**Kick-off: autonomous cart for loose boxes, 300 kg**

Hospitals, laboratories and small factories still push boxes between rooms by hand. They want an autonomous mobile cart robot that staff load by hand and send off. We expect to sell 60 a year.

**Work**
- Payload 300 kg, at least 1 m/s on the level.
- Climb, and hold without power on, ramps of 1 in 12, the steepest that building rules allow.
- Run 10 hours per charge: out loaded, back empty, moving four fifths of the time.
- Hold two 400 x 300 x 300 mm boxes side by side on its load floor. Staff must not lift boxes over an edge higher than 900 mm.

**Surroundings**
- Indoors, dry, among untrained people. ISO 3691-4 applies, with personnel detection to PL d.
- At most 720 mm wide, to pass 800 mm doors, and 1,150 mm to its highest point.
- Turn round in a 1,200 mm aisle.
- Cart and load together at most 500 kg, for small goods lifts.
- Some floors are conductive for electronics work: under 100 megohm from frame to floor.

**People**
- Staff must be able to drive it by hand, and stop it from either end.
- The controls must bear a person leaning on them with 500 N.
- One fitter exchanges a drive within an hour.

**Interface**
Customers keep our present charging dock. Its two sprung contacts press level against the cart's end, 72 mm above the floor and 60 mm apart, and give 29 V at 45 A.

**Cost**
Factory cost at most 18,000 euros, bought units included. Tooling must pay for itself within two years' sales.

**Means**
We are a medium-sized builder of industrial vehicles. We machine, form and join metal and finish it in house. Regular suppliers cast, forge, extrude, mould, print, wind springs and make electronics.

# The design

**What the ramp and the stop ask for**

1. **Loads.** I budget 120 kg for the cart, so 420 kg loaded. Drive sums use 440 kg, as covers and wiring may overrun. A ramp of 1 in 12 is 4.8 degrees; I take 5.
   - Climbing: 440 x 9.81 x sin 5° = 376 N, plus 43 N rolling (1%) and 176 N to accelerate at 0.4 m/s², makes 595 N. On two 150 mm wheels that is 22.3 Nm each.
   - Stopping from 1.2 m/s at 1 m/s²: 0.72 m and 16.5 Nm a wheel.

**Turning in the aisle**

2. **Two driven wheels at mid-length, steered by speed difference, and four casters.** The alternative is one steered drive at one end and a fixed axle at the other. With an 825 mm body and that axle 300 mm from the middle, it sweeps up to 2 x √(712² + 313²) = 1,556 mm. Turning about mid-length sweeps 1,024 mm, at the basket's corners.

**Keeping the drives on the floor**

3. **Rockers, not a rigid frame.** The casters touch 290 mm ahead of and 335 mm behind the axle. At a ramp's foot they bridge a hollow of 290 x 335 x 0.087 / 625 = 13.5 mm, so fixed drives would hang. Each drive sits on a 210 mm rocker that drops 4 degrees, or 14.6 mm.

4. **Load-dependent grip, not springs alone.** At friction 0.5 the drives need 595 / 0.5 = 1,190 N. Springs giving that would lift the empty cart, which weighs 1,177 N, off its casters.
   - Each spring gives 21 N/mm x 36 mm = 760 N, or 380 N at the wheel, as it acts at half the lever.
   - Each rear caster sits on a second rocker, which pushes the drive down through a link. The levers give 125/125 x 295/210 = 1.4 times the caster's load.
   - With a centred load the rear casters carry 1.0 kN and the drives 0.76 + 1.4 x 1.0 = 2.2 kN, half of 4.3 kN. The climb then needs friction of 0.28.
   - The links are slotted, so in a hollow the springs alone keep the drives down. In the 13.5 mm hollow each spring is 6.8 mm longer, which leaves 21 x 29.2 = 613 N on the two wheels together. At friction 0.5 they then brake with at most 307 N, short of the 440 N that 1 m/s² takes. On the way down, the ramp's pull on a centred load uses up 440 x 9.81 x 0.087 x 290 / 625 = 174 N of that; the other 133 N stop the cart from 0.3 m/s in 0.15 m. The controls therefore hold the cart to 0.3 m/s on every ramp and across its foot, by a map in which ramps are marked at set-up. The scanner field for this is still to be worked out before release: a centred load needs 38 mm response travel + 164 braking + 100 measuring + 150 for feet = 452 mm, but 300 kg standing 200 mm behind the middle leave only 51 N, which take 0.39 m to stop the cart. So is a safe signal, by which the safety controller can watch the limit.

5. **Front casters fast to the frame**, so that it cannot dive under braking. I estimate up to 1.8 kN on one; the bought casters are rated 250 kg, or 2.45 kN.

**Two drives on one axle line**

6. **Hub reducers inside the wheels.** A drive is 216 mm long from wheel flange to encoder. Ended at the tread's inner face, 203 mm from the middle, it would cross the centreline. Sunk into the dished wheel, it stops 19 mm short.
   - Motor: 400 W, 1.27 Nm. Through 20:1 at 90% it gives 22.8 Nm rated and 57 Nm peak, against 22.3 needed. The reducer is rated 44 Nm, 88 peak.
   - Speed: 1.2 m/s is 153 rpm, or 3,056 at the motor, whose limit is 3,300.
   - Brake: holding on the ramp takes 376 x 0.075 / 2 / 20 = 0.71 Nm; it has 1.3.
   - Bearings: a wheel carries 1.1 kN normally, and about 3.3 kN if buffer and link peak together; the reducer takes 3.5 kN.
   - Structure: the cross bar takes an estimated 4.3 kN from each spring and its buffer, 66.5 mm from a rib. That is 286 Nm, or about 136 MPa at the buffer's hole, against a yield of 235.

**Seeing people all round**

7. **Two safety scanners in opposite corners.** One at the middle of each end would leave the sides blind. A bumper would have to yield through the 0.72 m stop. An open slot 42 mm high runs round the body, and each scanner sees about 270 degrees through it. At 1.2 m/s the field needs 150 mm response travel + 792 braking + 100 measuring + 150 for feet = 1,192 mm; I set 1,300.

8. **A two-stage stop.** A PL d controller first lets the motors brake, then drops brakes and contactors. Stop buttons sit on the front console and at the rear.

**A basket that people can reach into**

9. **Open ends, high sides.** Two bent tube hoops with wire grids form the sides. One 1.5 mm sheet makes the floor and both end walls, which stop at 775 mm, so boxes go in over the rear. The console bridges the hoops on two rails, 400 mm above the load floor, so a box slides under it.

10. **An 8 mm aluminium deck carries the load.** The covers end 1 mm below its top, so they stay unloaded. Steel of that thickness would weigh nearly three times as much.

**Sixty a year**

11. **Laser-cut, bent and welded steel for frame and covers.** Cast frames or moulded shells would spread their tools over 120 carts in two years, so the cost aim rules them out. This asks for flat blanks, bend reliefs and chamfered corners.
    - Frame: S235, with 5 mm ribs and base ring, 3 mm box tubes and upper frame.
    - Covers: 1.5 mm DC01, powder coated.
    - Camera pods and antenna caps: printed nylon, being few.
    - Light lenses: sixteen a cart, 960 a year, so these are moulded.
    - Wheels: turned aluminium hubs with moulded urethane treads.

12. **Bought:** motors, reducers, casters, scanners, cameras, battery, drivers, safety controller, computer, converters and controls.

**Power and cables**

13. **A 24 V, 60 Ah battery** matches the dock. The mean draw is 80 W for electronics and 31 W for rolling: 111 W x 10 h = 1,110 of 1,440 Wh. Aged to 80% of its capacity it still gives 1,152 Wh, where 50 Ah would give only 960. Cells of 200 Wh/kg and 400 Wh per litre take 7.2 of its 11 kg and 3.6 of its 9.9 litres, which leaves room for case and electronics. It slides out rearward.

14. **Cables.** Drive cables loop forward, then pass a slotted hanger, so only the loops follow the rockers. Console cables run inside the front hoop legs to couplers behind the side panels. Grommets line the round cable holes in the floor.

**Assembly**
- Weld and coat the lower frame, rockers and basket.
- Fit buffers, stop screws and charging contacts to the lower frame, then the floor with its scanners, the upper frame, wired plates, battery and deck.
- Lift in the rear rockers, jack up the drives and pin each on its own shaft. Close the links and bolt on the front casters.
- Set the rear stop screws on a level floor, then fit the skirts.
- Bolt on the basket with its finished console. Test the stop circuit, then close the covers.

**Service**
- A drive comes out downward through the base ring: one link screw, one flag screw, one shaft and its plugs. No cover comes off.

**Check against the brief**
- Payload 300 kg: casters and cross bar hold by calculation, but fatigue at the bar's buffer hole is still to be worked out. The reducers have only 6% in hand over an estimated peak; it must be measured, and a higher one needs softer buffers. The whole cart is to be load-tested.
- Speed: met, 1.2 m/s.
- Ramp: climbing and holding met by calculation with a centred load; missed as yet with 300 kg standing 250 mm ahead, unless the ramp is dry. At the foot, with 613 N on the drives, a centred load needs friction of (376 x 335 / 625 + 43) / 613 = 0.40, but that load ahead needs 0.57, over the 0.5 assumed: the load sensors must refuse it. Passing foot and crest is to be tested.
- 10 hours: met by calculation, with 23% left, and 4% once the battery has aged to 80% of its capacity. Loaded both ways it is about 11.3 hours, or 9.1 with the aged battery. The aged battery's 4% is too thin for an estimated mean draw, which is to be measured; above 115 W a larger battery is needed. The battery's size, weight and price are to be confirmed by its supplier.
- Width: met, 642 mm over the louvres. Height: met, 1,015 mm to the joystick.
- Aisle: met by the body, 1,024 mm. That leaves 88 mm a side, less than the 150 mm for feet in the scanner fields, so a safe field for turning there is still to be worked out.
- Boxes: met, 697 x 577 mm of flat floor. Loading edge: met, 775 mm.
- Lift: met at 420 kg; still met at the 440 kg of the drive sums.
- Dock: met, contacts at 72 mm height and 60 mm apart, with a 60 A fuse and 10 mm² leads for its 45 A.
- ISO 3691-4: scanners and safety controller are PL d; missed as yet at a ramp's foot and for turning in the aisle, until the scanner fields for both and the safe watch on the 0.3 m/s are worked out. The whole chain is to be assessed.
- Hand driving, stop at either end: met.
- Leaning, static resistance, one-hour drive exchange: to be tested. The casters are under 10 megohm each, screwed into bare threads.
- Cost and tooling payback: not costed; a priced parts list and quotes for the lens and tread moulds are needed before release. Sheet metal without special form tools, printed pods and bought drives serve it.

**Trade-offs and open points**
- The model lacks the front casters' load sensors, the scanner field for turning in the aisle, and the scanner field and safe signal for the 0.3 m/s ramp limit.
- With 300 kg standing 250 mm ahead of the middle, the drives carry only about 28%. That is enough for dry ramps only, but not for their foot, and staff can't be relied on to keep to them, so before release the front casters need load sensors, by which the cart refuses to set off with such a load; their fit, leads and limit are still to be worked out.
- A load more than 150 mm behind the middle tips the frame back 0.8 degrees on to its stops, and lifts the front casters about 6 mm. This stays open: the load sensors must refuse such a load too, or braking and stability with it must be worked out.
- The drives clear the floor by only 25 mm, against 38 under the skirt.
- The scanner's shape must be confirmed on its data sheet; the slot has room for a 60 mm hood.

design.py (build123d, millimetres) builds the pieces and their assembly, and ends with product, the parts list, where each made piece names the folder of its shop programs. Its other words: bodies: what moves as one, the first standing still; joins: how the copies of a body hold; joints: a tree, each at 0 in the pose drawn; stops: copies that meet at the end of a range; loops: pins that close a linkage; couples: gears, screws, belts and cables; rolls: how it runs on the floor; springs: their two ends; cables: drawn only; order: each copy with the way it comes from, and how far; show: about six seconds of the product at work; along: threaded on before the wire is fixed; carries: the load of its use; yearly: how many are made in a year; spec: the ratings, loads, sizes and flows of such a product; drives: what moves each axis; tools: tool points with their payload; unit: two parts of one bought reducer or screw. Part 1 of 4:

FILE: design.py
"""An autonomous cart for 300 kg, on two driven wheels and four casters. The front is at -x, its left side at -y."""

import math

from build123d import *


# ---------------------------------------------------------------- sizes: body and skirt
LENGTH, WIDTH, HEIGHT, CORNER = 825, 630, 940, 40
END, SIDE = LENGTH / 2, WIDTH / 2
SKIN, GAP, RELIEF, RELIEF_DEPTH = 1.5, 0.3, 1.5, 4  # cover sheet, half a seam, a bend relief
EDGE_BREAK = 0.3  # every laser-cut or punched edge is deburred and brushed to this radius on both faces, before bending and coating; it is drawn square
END_IN, SIDE_IN = END - SKIN, SIDE - SKIN
SKIRT_Z, LEDGE_Z, SLOT_Z, BAND_Z, HOOD_Z, DECK_Z = 38, 98, 140, 195, 275, 444
LEDGE, CORNER_LEG = 52, 81  # the scanner slot's depth; a skirt corner's reach along each face
SLOT_WALL_Z = 154
SLOT_CHAMFER, WING, WING_TOP = 36.5, 17.5, 134  # two wings close each corner of the slot
POCKET, POCKET_WING = 5, 6  # at a lidar the wall's top is notched for its body, and the wings are short enough to slide in past its hood
WINGS = {1: POCKET_WING, -1: WING}  # each skirt has a lidar at one end
COVER_TOP = DECK_Z - 1  # clear of the basket, so that the deck alone carries the load
SEAM_X = 330.5  # where the end covers meet the side panels
END_RETURN_Y, SIDE_RETURN_X, TOP_RETURN_X, RETURN, TOP_RETURN = 218, 317, 285, 15, 11
SLIT_X = 226  # from here to its ears, the deck leaves a slit beside each panel
WINDOW_W, WINDOW_H = 60, 30
SKIRT_LIGHT_Z, SKIRT_LIGHT_X, SKIRT_LIGHT_Y = 75, 291, 194
BODY_LIGHT_Z, BODY_LIGHT_X, BODY_LIGHT_Y = 383.5, 251, 201
LOUVRE_L, LOUVRE_W, LOUVRE_H, LOUVRE_PITCH = 102, 15, 6, 130  # straight-backed hoods, from a stock louvre punch
SPEAKER_Y, SPEAKER_PITCH, SPEAKER_HOLE = 45.5, (15, 10), 3.2
SKIRT_SCREW_Z, SKIRT_SCREW_Y, CORNER_SCREW = 44, 229, 75
COVER_SCREW_Y, LOW_SCREW_Z, BAND_SCREW_Z, HOOD_SCREW_Z = 200, 185, 211, 301  # button heads, as the covers are too thin to countersink
PANEL_SCREW_X, BAND_SCREW_X, HOOD_SCREW_X = 321, 340, 345
COVER_HOLE = 3.6  # wide on M3, so that the seams can be set

# Camera recess and pods
RECESS_Y, RECESS_Z0, RECESS_Z1, RECESS_X = 254, 228, 340, 342
CAMERA_YAW, CAMERA_TILT, CAMERA_X, CAMERA_Z = 30, 25, 387, 253
POD_FOOT_Y, POD_TIP_Y, POD_SHOULDER_Y, POD_KNEE_Z, POD_TOP = 202, 66, 95, 243, 274
POD_WALL, POD_BACK, POD_BOSSES = 2.5, 330, [(403, 247.5), (335.5, 76)]
CAMERA_L, CAMERA_H, CAMERA_DEPTH, CAMERA_HOLES = 90, 25, 29, 45  # depth from the pod's face to the camera's back

# Basket
TUBE_D, TUBE_WALL, HOOP_R, HOOP_Y = 25, 2, 50, 301
HOOP_X, HOOP_Z0, HOOP_Z1 = END_IN - TUBE_D / 2, DECK_Z + SKIN + TUBE_D / 2, HEIGHT - SKIN - TUBE_D / 2
HOOP_SEAM_X, HOOP_SEAM = -230, 0.5  # inside the console; the butt weld that closes this gap is left out
HARNESS_D, HARNESS_TOP_X, HARNESS_FOOT_X, HARNESS_SLEEVE = 18, -262, -308, (16, 17.9, 7.5)  # lined cable holes in the hoops' undersides
WIRE_D, WIRE_PITCH, WIRE_Z0, UPRIGHTS, LEVELS = 5, 80, 534.5, 9, 4  # the wires lap at their crossings
WALL_Z, HEM, HEM_Y = 775, 13, 292
BASKET_SCREW_X, BASKET_SCREW_Y = 300, 244

# Console
CONSOLE_X0, CONSOLE_X1, CONSOLE_Z0 = -351, -186, 847
CONSOLE_SEAM = 900  # top and tray meet in a hairline all round
CONSOLE_X, CONSOLE_HALF = (CONSOLE_X0 + CONSOLE_X1) / 2, (CONSOLE_X1 - CONSOLE_X0) / 2
CONSOLE_SCREW_Y, CONSOLE_SCREW_Z, RAIL_TOP = 280, 906, 920
RAIL_T, RAIL_FLANGE = 3, 24
SCREEN_X, SCREEN_W, SCREEN_H = -270, 156, 88
CAP_X, CAP_Y, CAP_L, CAP_W, CAP_H, CAP_SCREW = -233, 174, 86, 88, 22, 34
STOP_AT, JOYSTICK_AT, POWER_AT, MODE_AT, FLAP_AT = (-312, 246), (-312, -246), (-311, -134), (-314, -183), (-257, -247)
USB_X, USB_Y, USB_SCREW = (-232, -208), -247, 14
BIG_HOLE, SMALL_HOLE = 22.3, 19.2  # panel holes to IEC 60947-5-1, and for 19 mm buttons
KEY_W, KEY_ACROSS = 3.2, 24.1  # the big hole's key recess, to the same standard
STOP_COLLAR, JOYSTICK_COLLAR = 66, 60

# ---------------------------------------------------------------- sizes: running gear
WHEEL_D, WHEEL_W, TRACK, RIM_D = 150, 44, 450, 136
AXLE_Z = WHEEL_D / 2
RATIO, MOTOR_NM, MOTOR_PEAK_NM, EFFICIENCY, TOP_SPEED = 20, 1.27, 3.18, 0.9, 1200
ROCKER_Y, ROCKER_T, ROCKER_TOP, ROCKER_BELLY, HORN_W = 185, 10, 128, 40, 20
ROCK, REAR_RISE = (-4, 3), 1.2  # degrees to the stops; the foot of a 5 degree ramp takes -3.4 of the drive's rocker, and its crest 2.5
NOSE_D, NOSE_PCD, FLANGE_Z, WEB_T, PILOT_D, WHEEL_PCD = 70, 86, 50, 6, 20, 38  # the reducer's mounting and wheel faces, from the rocker's inner face outward
MOTOR_Z, MOTOR_SQ, MOTOR_PCD, MOTOR_SPIGOT, MOTOR_SHAFT = -26, 60, 70, 50, 14  # 60 mm servo flange
MOTOR_KEY, MOTOR_FIT = 5, 0.02  # the shaft's key, to DIN 6885, and the play with which both slide into the reducer's hub
CLAMP_D, CLAMP_Z0, CLAMP_W, CLAMP_SLIT = 32, MOTOR_Z + 5, 10, 1.5  # that hub's slit collar
CLAMP_ARM, CLAMP_SEAT = 11, 3.5  # its screw, from the axle and from the middle of the slit
ACCESS_D, PLUG_SEAT, PLUG_SEAT_D = 8, 36, 11  # the way to that screw through the reducer's housing, and the spot face of its plug
PIVOT_X, PIVOT_Z, SHAFT_D, SHAFT_L, SHAFT_PLAY, SHAFT_THREAD, SHAFT_DRILL = 210, 73, 20, 96, 0.04, 16, 20
LUG_Y, LUG_T, FLAG_W, FLAG_ARM = 167, 8, 24, 30
LINK_X, LINK_Z, LINK_R, LINK_BORE, LINK_FLOAT = 85, (46, 76), 13, 14, 1
LINK_W, LINK_SLOT, SLOT_PLAY = 34, 40, 0.3
SHOULDER_D, SHOULDER_L, SHOULDER_THREAD = 10, ROCKER_T + 2 * LINK_FLOAT, 13  # the link's screws, to ISO 7379
LEAD_IN, BREAK = 1, 0.5  # chamfers on turned pieces
HUB_D, BUSH_D, BUSH_L, BUSH_FLANGE, END_FLOAT = 36, 25, 22.5, 2.5, 0.5  # a stock flanged bush 20 x 25 x 25
CASTER_X, CASTER_Y, CASTER_D, CASTER_H, TRAIL = {-1: -315, 1: 310}, 180, 75, 100, 25  # front and rear
CASTER_PLATE, CASTER_HOLES, PAD_T, CASTER_ROOM = (80, 100, 4), (60, 80), 8, 70
BUFFER_D, BUFFER_H, BUFFER_STUD, CROSS_BAR, NUT_ROOM = 25, 25, 18, 30, 6  # the cross bar passes under the floor's clinch nuts
SPRING_X, SPRING_D, SPRING_WIRE, SPRING_COILS, SPRING_FREE, SPRING_L = -105, 40, 5, 7, 101, 65  # 21 N/mm, 760 N as fitted
SEAT_W, SEAT_R, SEAT_T, SEAT_PLAY, TONGUE_W, TONGUE_TIP = 44, 12, 5, 0.5, 26, 18
WELD_NUT, WELD_NUT_HOLE, LOCK_NUT, STOP_HEAD, STOP_L, STOP_SET = (8, 14, 6.5), 10.5, (8, 13, 4), 5.3, 25, 3  # the rear rockers' stop screws, and their free thread
HANGER_X, HANGER_Y, GRIP_Z, GRIP_HOLE = 20, 125, 159, 20
LIDAR_X, LIDAR_Y, LIDAR_Z = 362, 264, 100  # outside both walls of the slot, and far enough in for its body to clear the covers
LIDAR_W, LIDAR_H, LIDAR_R, LIDAR_BODY, LIDAR_PLUG = 80, 86, 25, 45, 10  # a compact safety scanner, whose body stays above the slot
LIDAR_HOLES, LIDAR_THREAD = [(-20, 24), (20, 20)], 9  # two pairs of M5, which fit one way only
MOUNT_L, MOUNT_W, MOUNT_R = 58, 66, 10  # short enough to clear a camera bracket's clinch nut
DOWEL_HOLE, DOWEL_SEAT, LIDAR_GRIP = 4.03, 3.98, 4.5  # slip and press fits on a 4 mm dowel; metal under the lidar's screws

# ---------------------------------------------------------------- sizes: frame
PLATE, FRAME, BAR = 5, 3, 12  # lower frame, upper frame, edge bars
EDGE_BAR_L, EDGE_BLOCK_L = 500, 40
BASE_TOP = SKIRT_Z + PLATE
RIB_Y = SIDE - LEDGE - SKIN  # the outer face of side ribs and side frames
RIB_X, RIB_FLANGE_Y, RIB_CORNER, BASE_END = 313, 300, 22, 352
BEAM_W, BEAM_H, BEAM_R, BEAM_Z, BEAM_VENT = 40, 30, 4.5, 155, 5
CASTER_BEAM_X, CASTER_BEAM_Z = -290, 125
POST_Y, POST_BACK, POST_TAB, POST_PLAY = 120, 330, (335, 353), 0.5
POST_GROMMET_X, POST_GROMMET_HOLE, POST_GROMMET_BORE = 385, 24, 18  # for the chain of lights
HUB_Y0, HUB_Y1 = LUG_Y + LUG_T + END_FLOAT + BUSH_FLANGE, RIB_Y - PLATE - END_FLOAT - BUSH_FLANGE
FLOOR_Z, FRAME_X, FRAME_FLANGE, DECK_T, DECK_Y = 200, 285, 30, 8, 293
FLOOR_UNDER, FRAME_TOP = FLOOR_Z - FRAME, DECK_Z - DECK_T
MOUNT_T = FLOOR_UNDER - LIDAR_Z - LIDAR_H
FAN_Z, FAN_HOLES, FAN_T, GUARD_T, MAGNET_X, MAGNET_Z, MAGNET_H = 376, 50, 25, 1.5, 150, 421, 5
GROMMET_HOLE, GROMMET_BORE, GROMMET_Y, GROMMET_X = 36, 30, 232, {1: (100, 175, 255), -1: (-255, 130, 255)}  # in the floor, right and left
PORTAL_GROMMET_Y, PORTAL_GROMMET_Z = 212, (265, 390)
BATTERY_X0, BATTERY_X1, BATTERY_W, BATTERY_H = -75, 285, 250, 110
BATTERY_PAD, PAD_SQUEEZE, RETAINER_W, RETAINER_SLOT = (16, 40, 3), 1, 124, 11
HANDLE_W, HANDLE_OUT, HANDLE_BAR, HANDLE_Z = 96, 40, 10, 55
BOARD_PLATE_Y, BOARD_PLATE_L, BOARD_PLATE_H, BOARD_PLATE_T = 138, 500, 222, 4
SERVICE_X, SERVICE_Z, SERVICE_W, SERVICE_H = 390, 380, 280, 84  # the stop mushroom stands 5 proud of the hood
CONTACT_X, CONTACT_Y, CONTACT_Z, CONTACT_W, CONTACT_H, CONTACT_R = 374, 30, 72, 46, 22, 5
CONTACT_PLAY, CONTACT_THREAD, CONTACT_DRILL, WASHER = 0.1, 11, 14, (6.4, 18, 1.6)
BLOCK_T, BLOCK_W, BLOCK_H, BLOCK_POCKET, BLOCK_BORE = 24, 150, 45, 4, 12.2
CONTACT_SLEEVE = (6.4, 12, BLOCK_T - BLOCK_POCKET)
PCB_R, LED_HOLE, IO_HOLE = 2, 2.7, 3.2
LENS_W, LENS_H, LENS_WALL, LENS_POST, LENS_POST_H = 78, 36, 2, 34, 9
PCB_T, LED_BOARD, IO_BOARD, IO_HOLES, IO_LIFT = 1.6, (76, 26), (150, 96), (140, 86), 8
CLEARANCE, COUNTERBORE_M5, COUNTERSINK_M6 = {2.5: 2.9, 3: 3.4, 4: 4.5, 5: 5.5, 6: 6.6, 8: 9}, 10, 13.5
CLINCH_HOLE = 8.7  # for a self-clinching nut M6

# Units on the two plates: middle along the plate and above the floor, and their screw holes
DRIVER_AT, DRIVER_HOLES = [(-185, 125), (-100, 125)], [(0, -69), (0, 69)]
CONTACTOR_AT, CHARGE_RELAY_AT, CONTACTOR_HOLES = [(80, 165), (-15, 165)], [(185, 165)], [(0, -29), (0, 29)]
RESISTOR_AT, RESISTOR_HOLES = [(32, 165)], [(0, -31), (0, 31)]
BRAKING_AT, BRAKING_HOLES = [(u, 30) for u, _ in DRIVER_AT], [(-31, 0), (31, 0)]  # a braking resistor lies under each driver
FUSE_AT, FUSE_HOLES = [(185, 55)], [(-38, 0), (38, 0)]
BUS_AT, BUS_HOLES = [(55, 100), (55, 55)], [(-68, 0), (68, 0)]
COMPUTER_AT, COMPUTER_HOLES = [(-135, 120)], [(u, v) for u in (-70, 70) for v in (-71, 71)]
ROUTER_AT, ROUTER_HOLES = [(25, 175)], [(-30, -36), (30, 36)]
SAFETY_AT, SAFETY_HOLES = [(25, 70)], [(0, -48), (0, 48)]
CONVERTER_AT, CONVERTER_HOLES = [(111, 65), (190, 65)], [(0, -41), (0, 41)]
IO_AT = (150, 170)
MAIN_FUSE_AT, COUPLER_AT, COUPLER_HOLES = (350, 175), (-306, 256), [(-40, 0), (40, 0)]  # these two stand on the floor
BREAKER_BODY, BREAKER_BOSS, BREAKER_HOLES = (20, 64, 47), (15, 36), [(0, -26), (0, 26)]  # on the service tray
EAR_T = 3

# Sockets and studs on the units' faces, and the height at which their leads start
DRIVER_PORTS = {name: (17 * (k % 4 - 1.5), 100 * (k // 4) - 50) for k, name in enumerate(["resistor", "encoder", "motor", "speed", "plus", "minus", "can", "ramp"])}, 44
CONTACTOR_PORTS = {"in": (10, 5), "out": (-10, 5), "coil": (6, -10), "mirror": (-6, -10)}, 60
RESISTOR_PORTS = {"in": (0, 15), "out": (0, -15)}, 24
BRAKING_PORTS = {"in": (-15, 0), "out": (15, 0)}, 24
BREAKER_PORTS = {"in": (0, -18), "out": (0, 18)}, SKIN + BREAKER_BODY[2] + 10
MAIN_FUSE_PORTS = {"in": (-15, -13), "main": (15, -13), "charge": (-15, 13)}, 34
COUPLER_PORTS = {f"{name} {end}": (16 * k - 24, v) for k, name in enumerate(["supply", "usb", "switches", "antenna"]) for end, v in (("in", -7), ("out", 7))}, 26
FUSE_PORTS = {"in": (20, 0), "release": (0, 0), "out": (-20, 0)}, 34
BUS_PORTS = {k: (15 * k - 55, 0) for k in range(8)}, 28
COMPUTER_PORTS = {name: (20 * k - 70, -50) for k, name in enumerate(["camera 1", "camera 2", "screen", "speaker 1", "speaker 2", "lan", "can", "power"])}, 50
ROUTER_PORTS = {name: (25 * (k % 3) - 25, 30 * (k // 3) - 15) for k, name in enumerate(["lan", "lidar 2", "lidar 1", "antenna 1", "antenna 2", "power"])}, 32
SAFETY_PORTS = {name: (17 * (k % 5 - 2), 20 * (k // 5) - 30) for k, name in enumerate([
    "lidar 2", "mode", "pilot", "lidar 1", "stop 2", "stop 1", "speed 2", "speed 1", "reset", "release", "coil 1", "ramp 2", "ramp 1", "mirror 2", "board", "mirror 1", "coil 2"])}, 62
CONVERTER_PORTS = {"plus": (-20, -15), "minus": (20, -15), "out": (0, 15), "enable": (-20, 15)}, 38
IO_PORTS = {name: (15 * (k % 8) - 55, 70 * (k // 8) - 35) for k, name in enumerate([
    "power", "router", "brake 1", "brake 2", "safety", "body lights", "skirt lights", "charge relay",
    "computer", "driver 1", "driver 2", "battery", "console", "release", "fan 1", "fan 2"])}, IO_LIFT + PCB_T
MOTOR_PORTS, MOTOR_LEADS = {"motor": -90, "brake": -125, "encoder": -155}, {"motor": 12, "brake": 4, "encoder": 6}  # along the axle, and the cables' diameters
BATTERY_PORTS, BATTERY_PORT_Z, LED_PORT = {"plus": 100, "minus": 75, "can": -90}, 68.5, 20

UP, DOWN, FORE, AFT, LEFT, RIGHT = (0, 0, 1), (0, 0, -1), (-1, 0, 0), (1, 0, 0), (0, -1, 0), (0, 1, 0)
CUT, KEEP = Mode.SUBTRACT, Mode.INTERSECT
BOTH = (1, -1)


# ---------------------------------------------------------------- places
def at(x, y, z, way=UP):
    """A place whose z points along way; on an upright face its y points up."""
    return Plane((x, y, z), Vector(UP).cross(Vector(way)) if way[2] == 0 else (1, 0, 0), way).location


def on(bases, places):
    return [base * place for base in bases for place in places]


def grid(pitch_x, pitch_y):
    return [(i * pitch_x / 2, j * pitch_y / 2) for i in BOTH for j in BOTH]


def circle_of(pcd, count, start=0):
    return [(pcd / 2 * math.cos(a), pcd / 2 * math.sin(a)) for a in (math.radians(start + 360 * k / count) for k in range(count))]


def spots(points, z=0, way=UP):
    return [at(x, y, z, way) for x, y in points]


def tan(degrees):
    return math.tan(math.radians(degrees))


# Side pieces are drawn on the right and end pieces at the rear; a half turn gives the left and the front.
HALF_TURN = Rot(0, 0, 180)
PAIR = [Location(), HALF_TURN]

AXLES = [at(0, s * ROCKER_Y, AXLE_Z, (0, s, 0)) for s in BOTH]
MOTORS = [axle * Rot(0, 0, -90 * s) for axle, s in zip(AXLES, BOTH)]  # sockets forward
CORNERS = [(i, s) for i in (-1, 1) for s in BOTH]  # front right, front left, rear right, rear left
PIVOTS, HUBS = ([at(i * PIVOT_X, s * y, PIVOT_Z, (0, s, 0)) for i, s in CORNERS] for y in (LUG_Y, HUB_Y0))
FLAGS = on(PIVOTS, [Pos(0, 0, -FRAME)])
BUSHES = [at(i * PIVOT_X, s * y, PIVOT_Z, (0, s * way, 0)) for i, s in CORNERS for y, way in ((HUB_Y0, -1), (HUB_Y1, 1))]
ROCKERS = [Pos(0, s * (ROCKER_Y + ROCKER_T / 2)) for s in BOTH]
LINKS = [at(LINK_X, s * (ROCKER_Y - LINK_FLOAT), LINK_Z[0], (0, -s, 0)) for s in BOTH]
LINK_EYES = [(0, z - LINK_Z[0]) for z in LINK_Z]
LINK_BUSHES, LINK_SCREWS = (on(LINKS, spots(LINK_EYES, z)) for z in (0, -LINK_FLOAT))
CASTERS = [Pos(CASTER_X[i], s * CASTER_Y) for i, s in CORNERS]
BEAMS = [Pos(i * PIVOT_X, 0, BEAM_Z) for i in (-1, 1)]
SKIRT_POSTS = on(PAIR, [Pos(0, s * POST_Y) for s in BOTH])
ROCKER_SPOTS = [at(BEAM_W / 2, place.position.Y, BEAM_H / 2, AFT) for place in ROCKERS]  # on a pivot beam's rear wall
WELD_NUTS = on(BEAMS[1:], ROCKER_SPOTS)
LOCK_NUTS, STOP_SCREWS = (on(WELD_NUTS, [Pos(0, 0, WELD_NUT[2] + z)]) for z in (0, LOCK_NUT[2] + STOP_SET))
BAR_Z = FLOOR_UNDER - NUT_ROOM - CROSS_BAR
SPRING_TOP = BAR_Z - SEAT_T
SEAT_Z = SPRING_TOP - SPRING_L - SEAT_T
BUFFERS, SPRINGS, SPRING_SEATS = (on(ROCKERS, [Pos(SPRING_X, 0, z)]) for z in (SPRING_TOP, SEAT_Z + SEAT_T, SEAT_Z))
GRIPS = {name: [at(HANGER_X + SKIN, s * (ROCKER_Y + z), GRIP_Z, AFT) for s in BOTH] for name, z in MOTOR_PORTS.items()}
LIDARS = on(PAIR, [Pos(LIDAR_X, LIDAR_Y, LIDAR_Z + LIDAR_H) * Rot(0, 0, 45)])
LIDAR_PORTS = [at(-LIDAR_W / 2 - LIDAR_PLUG, s * 12, -16, FORE) for s in BOTH]  # supply with safety signals, and Ethernet
SKIRT_CORNERS = [Pos(i * END, j * SIDE) * Rot(0, 0, 90 * k) for k, (i, j) in enumerate([(1, 1), (-1, 1), (-1, -1), (1, -1)])]
EDGE_BLOCKS = [at(i * (END - CORNER_SCREW), s * SIDE_IN, SKIRT_Z + BAR / 2, (0, s, 0)) for s in BOTH for i in BOTH]
BOARD_PLATES = on(PAIR, [at(0, BOARD_PLATE_Y, FLOOR_Z, RIGHT)])
POWER_PLATE, CONTROL_PLATE = BOARD_PLATES
RETAINERS = [Pos(BATTERY_X1, 0, FLOOR_Z + SKIN), Pos(BATTERY_X0, 0, FLOOR_Z + SKIN) * HALF_TURN]
FANS = on(PAIR, [at(0, RIB_Y, FAN_Z, RIGHT)])
MAGNETS = on(PAIR, [at(i * MAGNET_X, SIDE_IN - MAGNET_H, MAGNET_Z, RIGHT) for i in BOTH])
MAGNET_NUTS = on(MAGNETS, [at(0, 0, -FRAME, DOWN)])
FLOOR_GROMMETS = [Pos(x, s * GROMMET_Y, FLOOR_Z) for s in BOTH for x in GROMMET_X[s]]
PORTAL_GROMMETS = on(PAIR, [at(FRAME_X, PORTAL_GROMMET_Y, z, AFT) for z in PORTAL_GROMMET_Z])
GROMMETS = FLOOR_GROMMETS + PORTAL_GROMMETS
POST_GROMMETS = on(SKIRT_POSTS, [at(POST_GROMMET_X, FRAME / 2, SKIRT_LIGHT_Z, RIGHT)])
FUSE_BLOCK = Pos(*MAIN_FUSE_AT, FLOOR_Z)
COUPLERS = [Pos(COUPLER_AT[0], s * COUPLER_AT[1], FLOOR_Z) * Rot(0, 0, 90) for s in BOTH]
CONTACTS = [at(CONTACT_X + BLOCK_T - BLOCK_POCKET, s * CONTACT_Y, CONTACT_Z, AFT) for s in BOTH]
CONTACT_SLEEVES = on(CONTACTS, [at(0, 0, 0, DOWN)])
HOOPS = [Pos(0, s * HOOP_Y) for s in BOTH]
HARNESS_SLEEVES = on(HOOPS, [at(x, 0, z - 6, DOWN) for x, z in ((HARNESS_TOP_X, HOOP_Z1), (HARNESS_FOOT_X, HOOP_Z0))])
SPEAKERS = [at(-END_IN, s * SPEAKER_Y, SKIRT_LIGHT_Z, AFT) for s in BOTH]
RAILS = on([Pos(CONSOLE_X, 0)], PAIR)
CAPS = [Pos(CAP_X, s * CAP_Y, HEIGHT) for s in BOTH]
SERVICE = at(SERVICE_X + SKIN, 0, SERVICE_Z, AFT)
STOPS = [Pos(*STOP_AT, HEIGHT), SERVICE * Pos(-95, 0)]
JOYSTICK = Pos(*JOYSTICK_AT, HEIGHT)
BUTTONS = [Pos(*POWER_AT, HEIGHT), SERVICE * Pos(-42, 0)]  # power, reset
MODE_SWITCH = Pos(*MODE_AT, HEIGHT)
RELEASE_SWITCH, MAIN_SWITCH, CHARGE_SOCKET = (SERVICE * Pos(u, 0) for u in (-3, 42, 95))
USB_PORTS = [Pos(x, USB_Y, HEIGHT) for x in USB_X]
SCREEN = Pos(SCREEN_X, 0, HEIGHT - SKIN)
SCREEN_STUDS = on([SCREEN], spots(grid(80, 188), 0, DOWN))

END_SKIRT_LIGHTS = [at(END_IN, s * SKIRT_LIGHT_Y, SKIRT_LIGHT_Z, FORE) for s in (-1, 1)]
SIDE_SKIRT_LIGHTS = [at(s * SKIRT_LIGHT_X, SIDE_IN, SKIRT_LIGHT_Z, LEFT) for s in BOTH]
HOOD_LIGHTS = [at(END_IN, s * BODY_LIGHT_Y, BODY_LIGHT_Z, FORE) for s in (-1, 1)]
PANEL_LIGHTS = [at(s * BODY_LIGHT_X, SIDE_IN, BODY_LIGHT_Z, LEFT) for s in BOTH]
LIGHTS = on(PAIR, END_SKIRT_LIGHTS + SIDE_SKIRT_LIGHTS) + on(PAIR, HOOD_LIGHTS + PANEL_LIGHTS)  # each ring runs rear, right, front, left
LED_BOARDS = on(LIGHTS, [at(0, 0, LENS_POST_H + PCB_T, DOWN)])


def pod_face(s):
    """The middle of a pod's window, z along the camera's view, as drawn at the rear."""
    y = POD_FOOT_Y + (CAMERA_Z - RECESS_Z0) * POD_SHEAR - (END - CAMERA_X) / tan(CAMERA_YAW)
    return Pos(CAMERA_X, s * y, CAMERA_Z) * Rot(0, 0, -s * CAMERA_YAW) * Rot(0, -CAMERA_TILT, 0) * at(0, 0, 0, AFT)


POD_SHEAR = tan(CAMERA_TILT) / math.sin(math.radians(CAMERA_YAW))
CAMERA_BACKS = [HALF_TURN * pod_face(s) * Pos(0, 0, -CAMERA_DEPTH) for s in BOTH]
CAMERA_BRACKETS = [Pos(back.position.X, back.position.Y, FLOOR_Z) * Rot(0, 0, 180 - s * CAMERA_YAW) for back, s in zip(CAMERA_BACKS, BOTH)]
CAMERA_RISE = CAMERA_BACKS[0].position.Z - FLOOR_Z

WIRE_MITRE = math.degrees(math.asin(WIRE_D / TUBE_D))  # the wires' ends lie flat on the tube
WIRE_SINK = 0.03  # a weld's set-down, which is about 0
WIRE_SEAT = TUBE_D / 2 * math.cos(math.radians(WIRE_MITRE)) - WIRE_SINK
UPRIGHT_WIRES = on(PAIR, [Pos((k - UPRIGHTS // 2) * WIRE_PITCH, HOOP_Y + WIRE_D / 2, HOOP_Z0 + WIRE_SEAT) for k in range(UPRIGHTS)])
LEVEL_WIRES = on(PAIR, [Pos(0, HOOP_Y - WIRE_D / 2 + WIRE_SINK, WIRE_Z0 + k * WIRE_PITCH) for k in range(LEVELS)])
UPRIGHT_L, LEVEL_L = WIRE_Z0 + (LEVELS - 1) * WIRE_PITCH + WIRE_D / 2 - HOOP_Z0 - WIRE_SEAT, 2 * (HOOP_X - WIRE_SEAT)

# Screws: each place is the middle of the face under the head, with the shank along its -z
NOSE_HOLES, MOTOR_HOLES, WHEEL_HOLES = circle_of(NOSE_PCD, 6), circle_of(MOTOR_PCD, 4, 45), circle_of(WHEEL_PCD, 6)
REDUCER_SCREWS = on(AXLES, spots(NOSE_HOLES, ROCKER_T))
MOTOR_SCREWS = on(AXLES, spots(MOTOR_HOLES, MOTOR_Z - 8, DOWN))
CLAMP_SPOT, PLUG_SPOT = (at(CLAMP_ARM, y, CLAMP_Z0 + CLAMP_W / 2, RIGHT) for y in (CLAMP_SEAT, PLUG_SEAT))
CLAMP_SCREWS, REDUCER_PLUGS = on(AXLES, [CLAMP_SPOT]), on(AXLES, [PLUG_SPOT])
WHEEL_SCREWS = on(AXLES, spots(WHEEL_HOLES, FLANGE_Z + WEB_T))
SHAFT_SCREWS, FLAG_SCREWS = (on(FLAGS, [at(0, up, 0, DOWN)]) for up in (0, FLAG_ARM))
CASTER_SCREWS = on(CASTERS, spots(grid(*CASTER_HOLES), CASTER_H - CASTER_PLATE[2], DOWN))
BLOCK_SCREWS = [at(CONTACT_X + BLOCK_T / 2, s * 66, BASE_TOP + BLOCK_H) for s in BOTH]
CONTACT_WASHERS = [at(CONTACT_X, s * CONTACT_Y, CONTACT_Z, FORE) for s in BOTH]
CONTACT_SCREWS = on(CONTACT_WASHERS, [Pos(0, 0, WASHER[2])])
LIDAR_SPOTS, MOUNT_SPOTS, DOWEL_SPOTS = [(u, s * v) for u, v in LIDAR_HOLES for s in BOTH], [(8, s * 14) for s in BOTH], [(-20, 0), (22, 0)]
LIDAR_SCREWS = on(LIDARS, spots(LIDAR_SPOTS, LIDAR_GRIP))
MOUNT_SCREWS = on(LIDARS, spots(MOUNT_SPOTS, MOUNT_T + FRAME))
DOWELS = on(LIDARS, spots(DOWEL_SPOTS, MOUNT_T + FRAME, DOWN))
FRAME_SCREWS = on(PAIR, [at(x, 283, FLOOR_Z + FRAME) for x in (-250, -85, 85, 250)])
PORTAL_SCREWS = on(PAIR, [at(i * (FRAME_X - 18), RIB_Y, z, RIGHT) for i in BOTH for z in (235, 395)])
DECK_SCREWS = on(PAIR, spots([(-170, 280), (0, 280), (170, 280), (FRAME_X - 18, -110), (FRAME_X - 18, 110)], DECK_Z))
BASKET_SCREWS = [at(i * BASKET_SCREW_X, s * BASKET_SCREW_Y, DECK_Z + SKIN) for i in (-1, 0, 1) for s in BOTH]
POWER_FEET, CONTROL_FEET = ([at(u, BOARD_PLATE_T, 19, RIGHT) for u in (-239, between, 239)] for between in (-48, -33))
PLATE_SCREWS = on([POWER_PLATE], POWER_FEET) + on([CONTROL_PLATE], CONTROL_FEET)
RETAINER_SPOTS = spots([(22, s * 20) for s in BOTH], FRAME)
RETAINER_SCREWS = on(RETAINERS, RETAINER_SPOTS)
CAMERA_SCREWS = on(CAMERA_BACKS, spots([(s * CAMERA_HOLES / 2, 0) for s in BOTH], -FRAME, DOWN))
BRACKET_SPOTS = spots([(-25, s * 18) for s in BOTH], FRAME)
BRACKET_SCREWS = on(CAMERA_BRACKETS, BRACKET_SPOTS)
FAN_SCREWS = on(FANS, spots(grid(FAN_HOLES, FAN_HOLES), FAN_T + GUARD_T))
SERVICE_SCREWS = on([SERVICE], spots(grid(264, 66)))
STANDOFFS = on(SERVICE_SCREWS, [Pos(0, 0, FRAME_X - SERVICE_X - SKIN)])
BREAKER_SCREWS = on([MAIN_SWITCH], spots(BREAKER_HOLES))
FLOOR_SCREWS = on([FUSE_BLOCK], spots(FUSE_HOLES, EAR_T)) + on(COUPLERS, spots(COUPLER_HOLES, EAR_T))
WALL_SCREWS = on(PAIR, [at(x, RIB_Y + SKIN, SLOT_Z + 7, RIGHT) for x in (-240, 0, 240)])
SKIRT_SCREWS = on(PAIR, [at(END, k * SKIRT_SCREW_Y, SKIRT_SCREW_Z, AFT) for k in (-1, 0, 1)])
CORNER_SPOTS = [at(0, -CORNER_SCREW, SKIRT_SCREW_Z, AFT), at(-CORNER_SCREW, 0, SKIRT_SCREW_Z, RIGHT)]
CORNER_SCREWS = on(SKIRT_CORNERS, CORNER_SPOTS)
PANEL_SCREWS = on(PAIR, [at(i * PANEL_SCREW_X, SIDE, BAND_SCREW_Z, RIGHT) for i in BOTH])
BAND_SCREWS = on(PAIR, [at(END, s * COVER_SCREW_Y, BAND_SCREW_Z, AFT) for s in BOTH] + [at(BAND_SCREW_X, s * SIDE, BAND_SCREW_Z, (0, s, 0)) for s in BOTH])
HOOD_SCREWS = on(PAIR, [at(HOOD_SCREW_X, s * SIDE, HOOD_SCREW_Z, (0, s, 0)) for s in BOTH])
LOW_SPOTS = [at(END, s * COVER_SCREW_Y, LOW_SCREW_Z, AFT) for s in BOTH]
LOW_SCREWS = on([HALF_TURN], LOW_SPOTS)
POD_SPOTS = [at(x, s * y, RECESS_Z0 - SKIN, DOWN) for s in BOTH for x, y in POD_BOSSES]
POD_SCREWS = on([HALF_TURN], POD_SPOTS)
LED_SCREWS = on(LIGHTS, spots([(s * LENS_POST, 0) for s in BOTH], LENS_POST_H + PCB_T))
RAIL_SPOTS = [at(CONSOLE_HALF, k * CONSOLE_SCREW_Y, CONSOLE_SCREW_Z, AFT) for k in (-1, 0, 1)]
TRAY_SPOTS = [at(CONSOLE_HALF - SKIN - 14, k * 250, CONSOLE_Z0, DOWN) for k in (-1, 0, 1)]
CONSOLE_SCREWS, TRAY_SCREWS = on(RAILS, RAIL_SPOTS), on(RAILS, TRAY_SPOTS)
CAP_SCREWS = on(CAPS, spots([(0, s * CAP_SCREW) for s in BOTH], -SKIN, DOWN))
USB_SCREWS = on(USB_PORTS, spots([(0, s * USB_SCREW) for s in BOTH]))
POWER_UNITS = [(DRIVER_AT, DRIVER_HOLES), (CONTACTOR_AT + CHARGE_RELAY_AT, CONTACTOR_HOLES), (RESISTOR_AT, RESISTOR_HOLES), (BRAKING_AT, BRAKING_HOLES), (FUSE_AT, FUSE_HOLES), (BUS_AT, BUS_HOLES)]
CONTROL_UNITS = [(COMPUTER_AT, COMPUTER_HOLES), (ROUTER_AT, ROUTER_HOLES), (SAFETY_AT, SAFETY_HOLES), (CONVERTER_AT, CONVERTER_HOLES)]
POWER_SPOTS, CONTROL_SPOTS = ([place for where, ears in units for place in on(spots(where), spots(ears, EAR_T))] for units in (POWER_UNITS, CONTROL_UNITS))
POWER_SCREWS, CONTROL_SCREWS = on([POWER_PLATE], POWER_SPOTS), on([CONTROL_PLATE], CONTROL_SPOTS)
IO_SPOTS = on([Pos(*IO_AT)], spots(grid(*IO_HOLES)))
IO_POSTS = on([CONTROL_PLATE], IO_SPOTS)
IO_SCREWS = on(IO_POSTS, [Pos(0, 0, IO_LIFT + PCB_T)])


def behind(places, grip):
    return on(places, [at(0, 0, -grip, DOWN)])


# The clinch nuts of each sheet piece, on the face away from the screws' heads
CLINCHED = {
    "Side rib-1": behind(FRAME_SCREWS[:4], 2 * FRAME + PLATE), "Side rib-2": behind(FRAME_SCREWS[4:], 2 * FRAME + PLATE),
    "Chassis floor-1": behind(PLATE_SCREWS, BOARD_PLATE_T + FRAME) + behind(BRACKET_SCREWS, 2 * FRAME) + behind(RETAINER_SCREWS, 2 * FRAME + SKIN),
    "Side frame-1": behind(DECK_SCREWS[:3], DECK_T + FRAME), "Side frame-2": behind(DECK_SCREWS[5:8], DECK_T + FRAME),
    "End frame-1": behind(PORTAL_SCREWS[:2] + PORTAL_SCREWS[6:], 2 * FRAME) + behind(DECK_SCREWS[3:5], DECK_T + FRAME) + behind(STANDOFFS, FRAME),
    "End frame-2": behind(PORTAL_SCREWS[2:6], 2 * FRAME) + behind(DECK_SCREWS[8:], DECK_T + FRAME)}
CLINCH_SHEETS, CLINCH_NUTS = zip(*[(name, place) for name, places in CLINCHED.items() for place in places])


def swung(point, pivot_x, angle):
    """Where a rocker's point (x, z) goes as the rocker's rear end rises by an angle."""
    arm = Vector(point[0] - pivot_x, point[1] - PIVOT_Z).rotate(Axis.Z, angle)
    return pivot_x + arm.X, PIVOT_Z + arm.Y


def rear_droop():
    """The angle at which a rear rocker hangs in the end of its link's slot, with the drive's rocker on its lower stop."""
    x, z = swung((LINK_X, LINK_Z[0]), -PIVOT_X, ROCK[0])
    link, arm, span = LINK_Z[1] - LINK_Z[0] + LINK_SLOT + SLOT_PLAY, math.hypot(PIVOT_X - LINK_X, LINK_Z[1] - PIVOT_Z), math.hypot(PIVOT_X - x, PIVOT_Z - z)
    opened = math.acos((arm ** 2 + span ** 2 - link ** 2) / (2 * arm * span))
    return round(math.degrees(math.atan2(LINK_Z[1] - PIVOT_Z, PIVOT_X - LINK_X) + math.atan2(PIVOT_Z - z, PIVOT_X - x) - opened), 2)


REAR_ROCK = (rear_droop(), REAR_RISE)


# ---------------------------------------------------------------- sketches and features
def outline(points):
    """A polygon; a third number rounds that corner."""
    with BuildSketch() as sketch:
        Polygon(*[p[:2] for p in points], align=None)
        for p in (p for p in points if len(p) > 2):
            fillet(sketch.vertices().sort_by_distance((p[0], p[1], 0))[0], p[2])
    return sketch.sketch


def oblong(x0, x1, y0, y1, r=0):
    return outline([(*p, r) if r else p for p in ((x0, y0), (x1, y0), (x1, y1), (x0, y1))])


def disc(d, x=0, y=0):
    with BuildSketch() as sketch:
        with Locations((x, y)):
            Circle(d / 2)
    return sketch.sketch


def bent(points, t, r=None):
    """The section of a bent sheet. The points are the sharp corners of one face, the metal lies to their left, and r is the inside radius."""
    r, points = r or t, [Vector(*p) for p in points]
    ways = [(b - a).normalized() for a, b in zip(points, points[1:])]
    left = [Vector(-w.Y, w.X) for w in ways]
    edges = [Edge.make_line(p, p + n * t) for p, n in ((points[0], left[0]), (points[-1], left[-1]))]
    for offset in (0, t):
        last = points[0] + left[0] * offset
        for k, corner in enumerate(points[1:-1]):
            turn = math.atan2(ways[k].cross(ways[k + 1]).Z, ways[k].dot(ways[k + 1]))
            reach = r + t if turn > 0 else -r
            centre = corner - ways[k] * abs(reach * math.tan(turn / 2)) + left[k] * reach
            arc = [centre + n * (offset - reach) for n in (left[k], (left[k] + left[k + 1]).normalized(), left[k + 1])]
            edges += [Edge.make_line(last, arc[0]), Edge.make_three_point_arc(*arc)]
            last = arc[2]
        edges.append(Edge.make_line(last, points[-1] + left[-1] * offset))
    return Face(Wire.combine(edges)[0])


def prism(sketch, axis, a, b, mode=Mode.ADD):
    """Extrudes from a to b along an axis; the sketch is drawn in (y, z), (x, z) or (x, y)."""
    a, b = sorted((a, b))
    plane = {"x": Plane.YZ.offset(a), "y": Plane.XZ.offset(-b), "z": Plane.XY.offset(a)}[axis]
    extrude(sketch.moved(plane.location), b - a, dir=plane.z_dir, mode=mode)


def block(x0, x1, y0, y1, z0, z1, mode=Mode.ADD):
    with Locations(((x0 + x1) / 2, (y0 + y1) / 2, (z0 + z1) / 2)):
        Box(abs(x1 - x0), abs(y1 - y0), abs(z1 - z0), mode=mode)


def posts(places, d, h):
    with Locations(*places):
        Cylinder(d / 2, h, align=(Align.CENTER, Align.CENTER, Align.MIN))


def holes(places, d, depth=16):
    with Locations(*places):
        Cylinder(d / 2, depth, align=(Align.CENTER, Align.CENTER, Align.MAX), mode=CUT)


def blind(places, d, thread, drill, depth):
    """Blind holes: d across to the depth of the thread or ream, then the drill's own size and its point."""
    holes(places, d, thread)
    holes(places, drill, depth)
    with Locations(*on(places, [Pos(0, 0, -depth)])):
        Cone(0, drill / 2, drill / 2 / tan(59), align=(Align.CENTER, Align.CENTER, Align.MAX), mode=CUT)


def turned(profile, mode=Mode.ADD):
    """Revolves (radius, z) points about z."""
    revolve(outline(profile).moved(Plane.XZ.location), Axis.Z, mode=mode)


def sleeve(bore, d, z0, z1, mode=Mode.ADD):
    turned([(bore / 2, z0), (d / 2, z0), (d / 2, z1), (bore / 2, z1)], mode)

def keyed_holes(places, depth=16):
    """Holes for 22 mm controls, with the recess that keeps them from turning."""
    holes(places, BIG_HOLE, depth)
    with Locations(*places):
        Box(KEY_W, KEY_ACROSS - BIG_HOLE / 2, depth, align=(Align.CENTER, Align.MIN, Align.MAX), mode=CUT)


def windows(lights):
    with Locations(*lights):
        Box(WINDOW_W, WINDOW_H, 8, mode=CUT)


def wrap(z0, z1):
    """The wall of an end cover: side, chamfer, end, chamfer, side."""
    half = [(SEAM_X + GAP, -SIDE), (END - CORNER, -SIDE), (END, CORNER - SIDE)]
    prism(bent(half + [(x, -y) for x, y in reversed(half)], SKIN), "z", z0, z1)


def end_return(z, way, half, depth):
    """A flange folded inward from an end cover's edge at z, between two reliefs; way is 1 where the wall rises from it."""
    block(END_IN - 1, END, -half - RELIEF, half + RELIEF, z, z + way * RELIEF_DEPTH, CUT)
    prism(bent([(END - depth, z), (END, z), (END, z + way * 10)][::way], SKIN), "y", -half, half)


def side_return(z, way, half, depth):
    """The same along a side panel."""
    block(-half - RELIEF, half + RELIEF, SIDE_IN - 1, SIDE, z, z + way * RELIEF_DEPTH, CUT)
    prism(bent([(SIDE - depth, z), (SIDE, z), (SIDE, z + way * 10)][::way], SKIN), "x", -half, half)


def octagon(x, y, cut):
    return outline([(x, cut - y), (x, y - cut), (x - cut, y), (cut - x, y), (-x, y - cut), (-x, cut - y), (cut - x, -y), (x - cut, -y)])


# ---------------------------------------------------------------- lower frame
def make_base_plate():
    """The foot of the welded frame: a ring that backs the skirts, and through which drives and casters come out downward"""
    with BuildPart() as part:
        with BuildSketch(Plane.XY.offset(SKIRT_Z)):
            add(octagon(END_IN - BAR, SIDE_IN - BAR, 20))
            Rectangle(2 * (END - CORNER_SCREW - GAP) - EDGE_BLOCK_L, 2 * (SIDE_IN - GAP))
            RectangleRounded(2 * BASE_END, 2 * (RIB_Y - PLATE), CASTER_ROOM, mode=CUT)
            with Locations(*CASTERS):
                Circle(CASTER_ROOM, mode=CUT)
            with GridLocations(190, RIB_Y + SIDE_IN - 4, 3, 2):
                SlotOverall(165, 24, mode=CUT)
        extrude(amount=PLATE)
        holes(BLOCK_SCREWS, 5, 60)
    return part.part


def make_edge_bar():
    """Backs the end skirts and takes their screws"""
    with BuildPart() as part:
        block(END_IN - BAR, END_IN, -EDGE_BAR_L / 2, EDGE_BAR_L / 2, SKIRT_Z, SKIRT_Z + BAR)
        holes(SKIRT_SCREWS[:3] + [at(END, s * (SIDE - CORNER_SCREW), SKIRT_SCREW_Z, AFT) for s in BOTH], 3)
    return part.part


def make_edge_block():
    """Takes the side screw of a skirt corner"""
    with BuildPart() as part:
        block(-EDGE_BLOCK_L / 2, EDGE_BLOCK_L / 2, -BAR / 2, BAR / 2, -BAR, 0)
        holes([Location()], 3)
    return part.part


def make_side_rib():
    """Carries the outer ends of one side's two pivot shafts"""
    with BuildPart() as part:
        prism(bent([(RIB_FLANGE_Y, FLOOR_UNDER), (RIB_Y - PLATE, FLOOR_UNDER), (RIB_Y - PLATE, BASE_TOP)], PLATE, 6), "x", -RIB_X, RIB_X)
        for i in BOTH:
            prism(oblong(*sorted((i * 12, i * 172)), 60, BAR_Z - 8, 15), "y", RIB_Y - PLATE, RIB_Y, CUT)
            prism(oblong(*sorted((i * 246, i * 296)), 60, 108, 12), "y", RIB_Y - PLATE, RIB_Y, CUT)
            prism(outline([(i * RIB_X, RIB_FLANGE_Y - RIB_CORNER), (i * RIB_X, RIB_FLANGE_Y), (i * (RIB_X - RIB_CORNER), RIB_FLANGE_Y)]), "z", FLOOR_UNDER - PLATE, FLOOR_UNDER, CUT)  # clears a coupler's screw
        holes([at(i * PIVOT_X, RIB_Y, PIVOT_Z, RIGHT) for i in BOTH], SHAFT_D)
        holes(WALL_SCREWS[:3], 4)
        holes(FRAME_SCREWS[:4], CLINCH_HOLE)
    return part.part


def box_beam(width=BEAM_W, height=BEAM_H):
    half = width / 2
    prism(oblong(-half, half, 0, height, BEAM_R), "y", PLATE - RIB_Y, RIB_Y - PLATE)
    prism(oblong(FRAME - half, half - FRAME, FRAME, height - FRAME, BEAM_R - FRAME), "y", PLATE - RIB_Y, RIB_Y - PLATE, CUT)


def make_pivot_beam():
    """A box tube between the ribs; two pivot lugs hang from it. Its holes vent it for welding, and in the rear beam take the stop screws' nuts"""
    with BuildPart() as part:
        box_beam()
        holes(ROCKER_SPOTS, WELD_NUT_HOLE, FRAME)
    return part.part


def make_caster_beam():
    """The same tube, vented for welding; it carries the front casters, with up to 1.8 kN each"""
    with BuildPart() as part:
        box_beam()
        holes([at(0, 0, 0, DOWN)], BEAM_VENT, FRAME)
    return part.part


PAD_TOP, PAD_REACH = CASTER_H + PAD_T, CASTER_PLATE[0] / 2 - 6  # a plate on a caster's pad leaves a land for the weld


def make_caster_leg():
    """Stands on a front caster's pad, and takes the beam in its notch"""
    x, front, top = CASTER_X[-1], CASTER_BEAM_X - BEAM_W / 2, CASTER_BEAM_Z + BEAM_H - BEAM_R
    with BuildPart() as part:
        with BuildSketch(Plane.XZ):
            add(outline([(x - PAD_REACH, PAD_TOP), (x + PAD_REACH, PAD_TOP), (front + BEAM_W - BEAM_R, CASTER_BEAM_Z), (front, CASTER_BEAM_Z, 3), (front, top),
                         (front - 12, top, 5), (x - PAD_REACH, CASTER_BEAM_Z, 10)]))
        extrude(amount=ROCKER_T / 2, both=True)
    return part.part


def make_pivot_lug():
    """Carries the inner end of a pivot shaft, and is reamed in line with the rib"""
    half = BEAM_W / 2
    with BuildPart() as part:
        with BuildSketch():
            Circle(half)
            Rectangle(BEAM_W, BEAM_Z - PIVOT_Z, align=(Align.CENTER, Align.MIN))
        extrude(amount=LUG_T)
        holes([Pos(0, 0, LUG_T)], SHAFT_D)
        holes([Pos(0, FLAG_ARM, LUG_T)], 6)
    return part.part


def make_skirt_post():
    """Backs the face, ledge and wall of an end skirt, and leads a knock into the base plate and, by its tab, into the floor"""
    face, wall, ledge, bar = END_IN - POST_PLAY, END - LEDGE - SKIN - POST_PLAY, LEDGE_Z - SKIN - POST_PLAY, END_IN - BAR
    tab0, tab1 = POST_TAB
    with BuildPart() as part:
        with BuildSketch(Plane.XZ):
            add(outline([(BASE_END, BASE_TOP), (bar, BASE_TOP), (bar, SKIRT_Z + BAR), (face, SKIRT_Z + BAR), (face, ledge, 3), (wall, ledge, 1.5), (wall, FLOOR_UNDER),
                         (tab1, FLOOR_UNDER), (tab1, FLOOR_Z, 1.5), (tab0, FLOOR_Z, 1.5), (tab0, FLOOR_UNDER), (POST_BACK, FLOOR_UNDER), (POST_BACK, ledge, 30)]))
            with Locations((POST_GROMMET_X, SKIRT_LIGHT_Z)):
                Circle(POST_GROMMET_HOLE / 2, mode=CUT)
        extrude(amount=FRAME / 2, both=True)
    return part.part


def make_cross_bar():
    """A square tube that ties the ribs, and takes up to 4.3 kN from each drive spring with the buffer inside it"""
    with BuildPart() as part:
        box_beam(CROSS_BAR, CROSS_BAR)
        holes(on(ROCKERS, [at(0, 0, 0, DOWN)]), 6, FRAME)
    return part.part


# ---------------------------------------------------------------- rockers and wheels
# The front casters are fast to the frame, so that it can't dive under braking. Each drive trails on a rocker, which a spring presses down with 380 N at the wheel,
# and the rear caster's rocker adds 1.4 times that caster's load through a link (0.85 times in reverse, when the caster trails the other way).
# The drives so carry 78% of the empty cart and 52% of the full one (45% in reverse), and 36% under the brakes' whole force, which takes a friction of 0.45.
# With the 300 kg standing 250 ahead of the middle they carry 28%, and all six wheels stay down in a stop up to a friction of 0.7; that is enough for dry ramps only, and the load sensors by which the cart is to refuse such a load are still open.
# A load more than 150 behind the middle sets the frame back by 0.8 degrees, on to the rear rockers' stop screws.
# In a hollow deeper than 3, such as a ramp's foot, the rear rockers also lie on these screws, the links slide in their slots, and the springs alone keep the drives down
def landing(points, pivot_x, angle):
    """The edge of a rocker that lies on these points when it has swung by an angle."""
    return [swung(point, pivot_x, -angle) for point in points]


def make_rocker():
    """Carries the drive. Its tongue centres the spring and meets the buffer, its heel takes the link, and its horn hangs it on the pivot beam when the cart is lifted"""
    face, half, ring = -PIVOT_X - BEAM_W / 2, TONGUE_W / 2, ROCKER_TOP - AXLE_Z
    horn_foot, horn_tip = landing([(face, ROCKER_TOP), (face, BEAM_Z + BEAM_H / 2)], -PIVOT_X, ROCK[0])
    tip = swung((SPRING_X, SPRING_TOP - BUFFER_H), -PIVOT_X, ROCK[1])[0]
    tongue = landing([(tip + i * TONGUE_TIP / 2, SPRING_TOP - BUFFER_H) for i in BOTH], -PIVOT_X, ROCK[1])
    with BuildPart() as part:
        with BuildSketch(Plane.XZ):
            add(outline([(-PIVOT_X - 28, ROCKER_BELLY, 25), (-72, ROCKER_BELLY, 20), (-36, 25, 30), (40, 25, 30), (LINK_X, LINK_Z[0] - LINK_R), (LINK_X, LINK_Z[0] + LINK_R),
                         (ring, LINK_Z[0] + LINK_R, 10), (ring, ROCKER_TOP, 45), (-ring + 10, ROCKER_TOP, 35), (SPRING_X + SEAT_W / 2 + 15, SEAT_Z, 10),
                         (SPRING_X + half, SEAT_Z), (SPRING_X + half, SEAT_Z + 2 * SEAT_T), *[(*p, 2) for p in tongue], (SPRING_X - half, SEAT_Z + 2 * SEAT_T), (SPRING_X - half, SEAT_Z),
                         (SPRING_X - SEAT_W / 2 - 10, SEAT_Z, 10), (-PIVOT_X + 15, horn_foot[1], 20), (*horn_foot, 10), (*horn_tip, 2), (horn_tip[0] - HORN_W, horn_tip[1], 8),
                         (horn_tip[0] - HORN_W, CASTER_H, 30)]))
            with Locations((LINK_X, LINK_Z[0])):
                Circle(LINK_R)
                Circle(4, mode=CUT)
            with Locations((0, AXLE_Z)):
                Circle(NOSE_D / 2, mode=CUT)
                with Locations(*NOSE_HOLES):
                    Circle(CLEARANCE[6] / 2, mode=CUT)
            with Locations((-PIVOT_X, PIVOT_Z)):
                Circle(HUB_D / 2 + 0.15, mode=CUT)
        extrude(amount=ROCKER_T / 2, both=True)
    return part.part


def make_rear_rocker():
    """Carries the rear caster; its arm reaches forward to the link, and its horn meets the stop screw with up to 1.9 kN"""
    x, face = CASTER_X[1], STOP_SCREWS[0].position.X + STOP_HEAD
    horn_tip, horn_foot = landing([(face, BEAM_Z + BEAM_H - FRAME), (face, ROCKER_TOP)], PIVOT_X, REAR_RISE)
    with BuildPart() as part:
        with BuildSketch(Plane.XZ):
            add(outline([(LINK_X, LINK_Z[1] - LINK_R), (PIVOT_X - 10, ROCKER_BELLY + 5, 40), (PIVOT_X + 26, ROCKER_BELLY + 5, 20), (x - PAD_REACH - 10, PAD_TOP, 5), (x + PAD_REACH, PAD_TOP),
                         (x + PAD_REACH, ROCKER_TOP, 10), (x - 25, ROCKER_TOP + 15, 20), (horn_tip[0] + HORN_W, horn_tip[1], 8), (*horn_tip, 2), (*horn_foot, 15),
                         (PIVOT_X - 20, ROCKER_TOP - 15, 30), (LINK_X, LINK_Z[1] + LINK_R)]))
            with Locations((LINK_X, LINK_Z[1])):
                Circle(LINK_R)
                Circle(4, mode=CUT)
            with Locations((PIVOT_X, PIVOT_Z)):
                Circle(HUB_D / 2 + 0.15, mode=CUT)
        extrude(amount=ROCKER_T / 2, both=True)
    return part.part


def make_rocker_link():
    """Hands the rear rocker's push, up to 0.8 kN, down to the drive. That rocker's bush bears in the foot of the slot, and runs up it as the drive drops into a hollow"""
    foot = LINK_Z[1] - LINK_Z[0] + SLOT_PLAY / 2
    with BuildPart() as part:
        with BuildSketch():
            with Locations((0, (foot + LINK_SLOT) / 2)):
                SlotCenterToCenter(foot + LINK_SLOT, LINK_W, rotation=90)
            with Locations((0, foot + LINK_SLOT / 2)):
                SlotCenterToCenter(LINK_SLOT, LINK_BORE + SLOT_PLAY, rotation=90, mode=CUT)
        extrude(amount=ROCKER_T)
        holes([Pos(0, 0, ROCKER_T)], LINK_BORE)
    return part.part


def make_drive_spring():
    """Too weak to lift the empty cart off its casters, even on a ramp's crest"""
    with BuildPart() as part:
        sleeve(SPRING_D - 2 * SPRING_WIRE, SPRING_D, 0, SPRING_L)
    return part.part


def make_spring_seat():
    """Drops over a rocker's tongue"""
    with BuildPart() as part:
        with BuildSketch():
            RectangleRounded(SEAT_W, SEAT_W, SEAT_R)
            Rectangle(TONGUE_W + SEAT_PLAY, ROCKER_T + SEAT_PLAY, mode=CUT)
        extrude(amount=SEAT_T)
    return part.part


def make_spring_cap():
    """Clamped under the cross bar by the buffer, which centres the spring"""
    with BuildPart() as part:
        with BuildSketch():
            RectangleRounded(SEAT_W, SEAT_W, SEAT_R)
            Circle(CLEARANCE[6] / 2, mode=CUT)
        extrude(amount=SEAT_T)
    return part.part


def make_weld_nut():
    with BuildPart() as part:
        add(make_nut(*WELD_NUT))
        sleeve(WELD_NUT[0], WELD_NUT_HOLE - 0.1, -0.9, 0)  # pilot
    return part.part


def make_stop_screw():
    """Set on a level floor to a 2 mm feeler gauge, and locked; it takes up the scatter of the welded frame"""
    d, across_flats, _ = LOCK_NUT
    with BuildPart() as part:
        prism(hexagon(across_flats), "z", 0, STOP_HEAD)
        sleeve(0, d, -STOP_L, 0)
    return part.part


def make_link_bush():
    r, bore = LINK_BORE / 2 + 0.02, SHOULDER_D / 2 + 0.01
    with BuildPart() as part:
        turned([(bore, 0), (r - BREAK, 0), (r, BREAK), (r, ROCKER_T), (bore + BREAK, ROCKER_T), (bore, ROCKER_T - BREAK)])
    return part.part


def make_link_screw():
    """A shoulder screw, drawn from the face of the rocker that its shoulder is tightened against."""
    r, top = SHOULDER_D / 2 - 0.015, SHOULDER_L + 7
    with BuildPart() as part:
        turned([(0, -SHOULDER_THREAD), (3.4, -SHOULDER_THREAD), (4, 0.6 - SHOULDER_THREAD), (4, 0), (r, 0), (r, SHOULDER_L), (8, SHOULDER_L), (8, top - 0.7), (7.3, top), (0, top)])
        prism(hexagon(5), "z", top - 4.2, top, CUT)
    return part.part


def make_rocker_hub():
    """Welded through the rocker, then reamed for the bushes"""
    r, bore, length = HUB_D / 2, BUSH_D / 2, HUB_Y1 - HUB_Y0
    with BuildPart() as part:
        turned([(bore + LEAD_IN, 0), (r - LEAD_IN, 0), (r, LEAD_IN), (r, length - LEAD_IN), (r - LEAD_IN, length), (bore + LEAD_IN, length), (bore, length - LEAD_IN), (bore, LEAD_IN)])
    return part.part


def make_caster_pad():
    """Welded under a caster leg or a rear rocker's tip, and tapped for the caster"""
    with BuildPart() as part:
        with BuildSketch():
            RectangleRounded(*CASTER_PLATE[:2], 8)
        extrude(amount=PAD_T)
        holes(spots(grid(*CASTER_HOLES), PAD_T), 8)
    return part.part


def make_pivot_shaft():
    """Pushed from inside through lug, rocker and rib; it stands still in the rocker's bushes"""
    r = (SHAFT_D - SHAFT_PLAY) / 2
    with BuildPart() as part:
        turned([(0, 0), (r - LEAD_IN, 0), (r, LEAD_IN), (r, SHAFT_L - LEAD_IN), (r - LEAD_IN, SHAFT_L), (0, SHAFT_L)])
        blind([at(0, 0, 0, DOWN)], 8, SHAFT_THREAD, 6.8, SHAFT_DRILL)
    return part.part
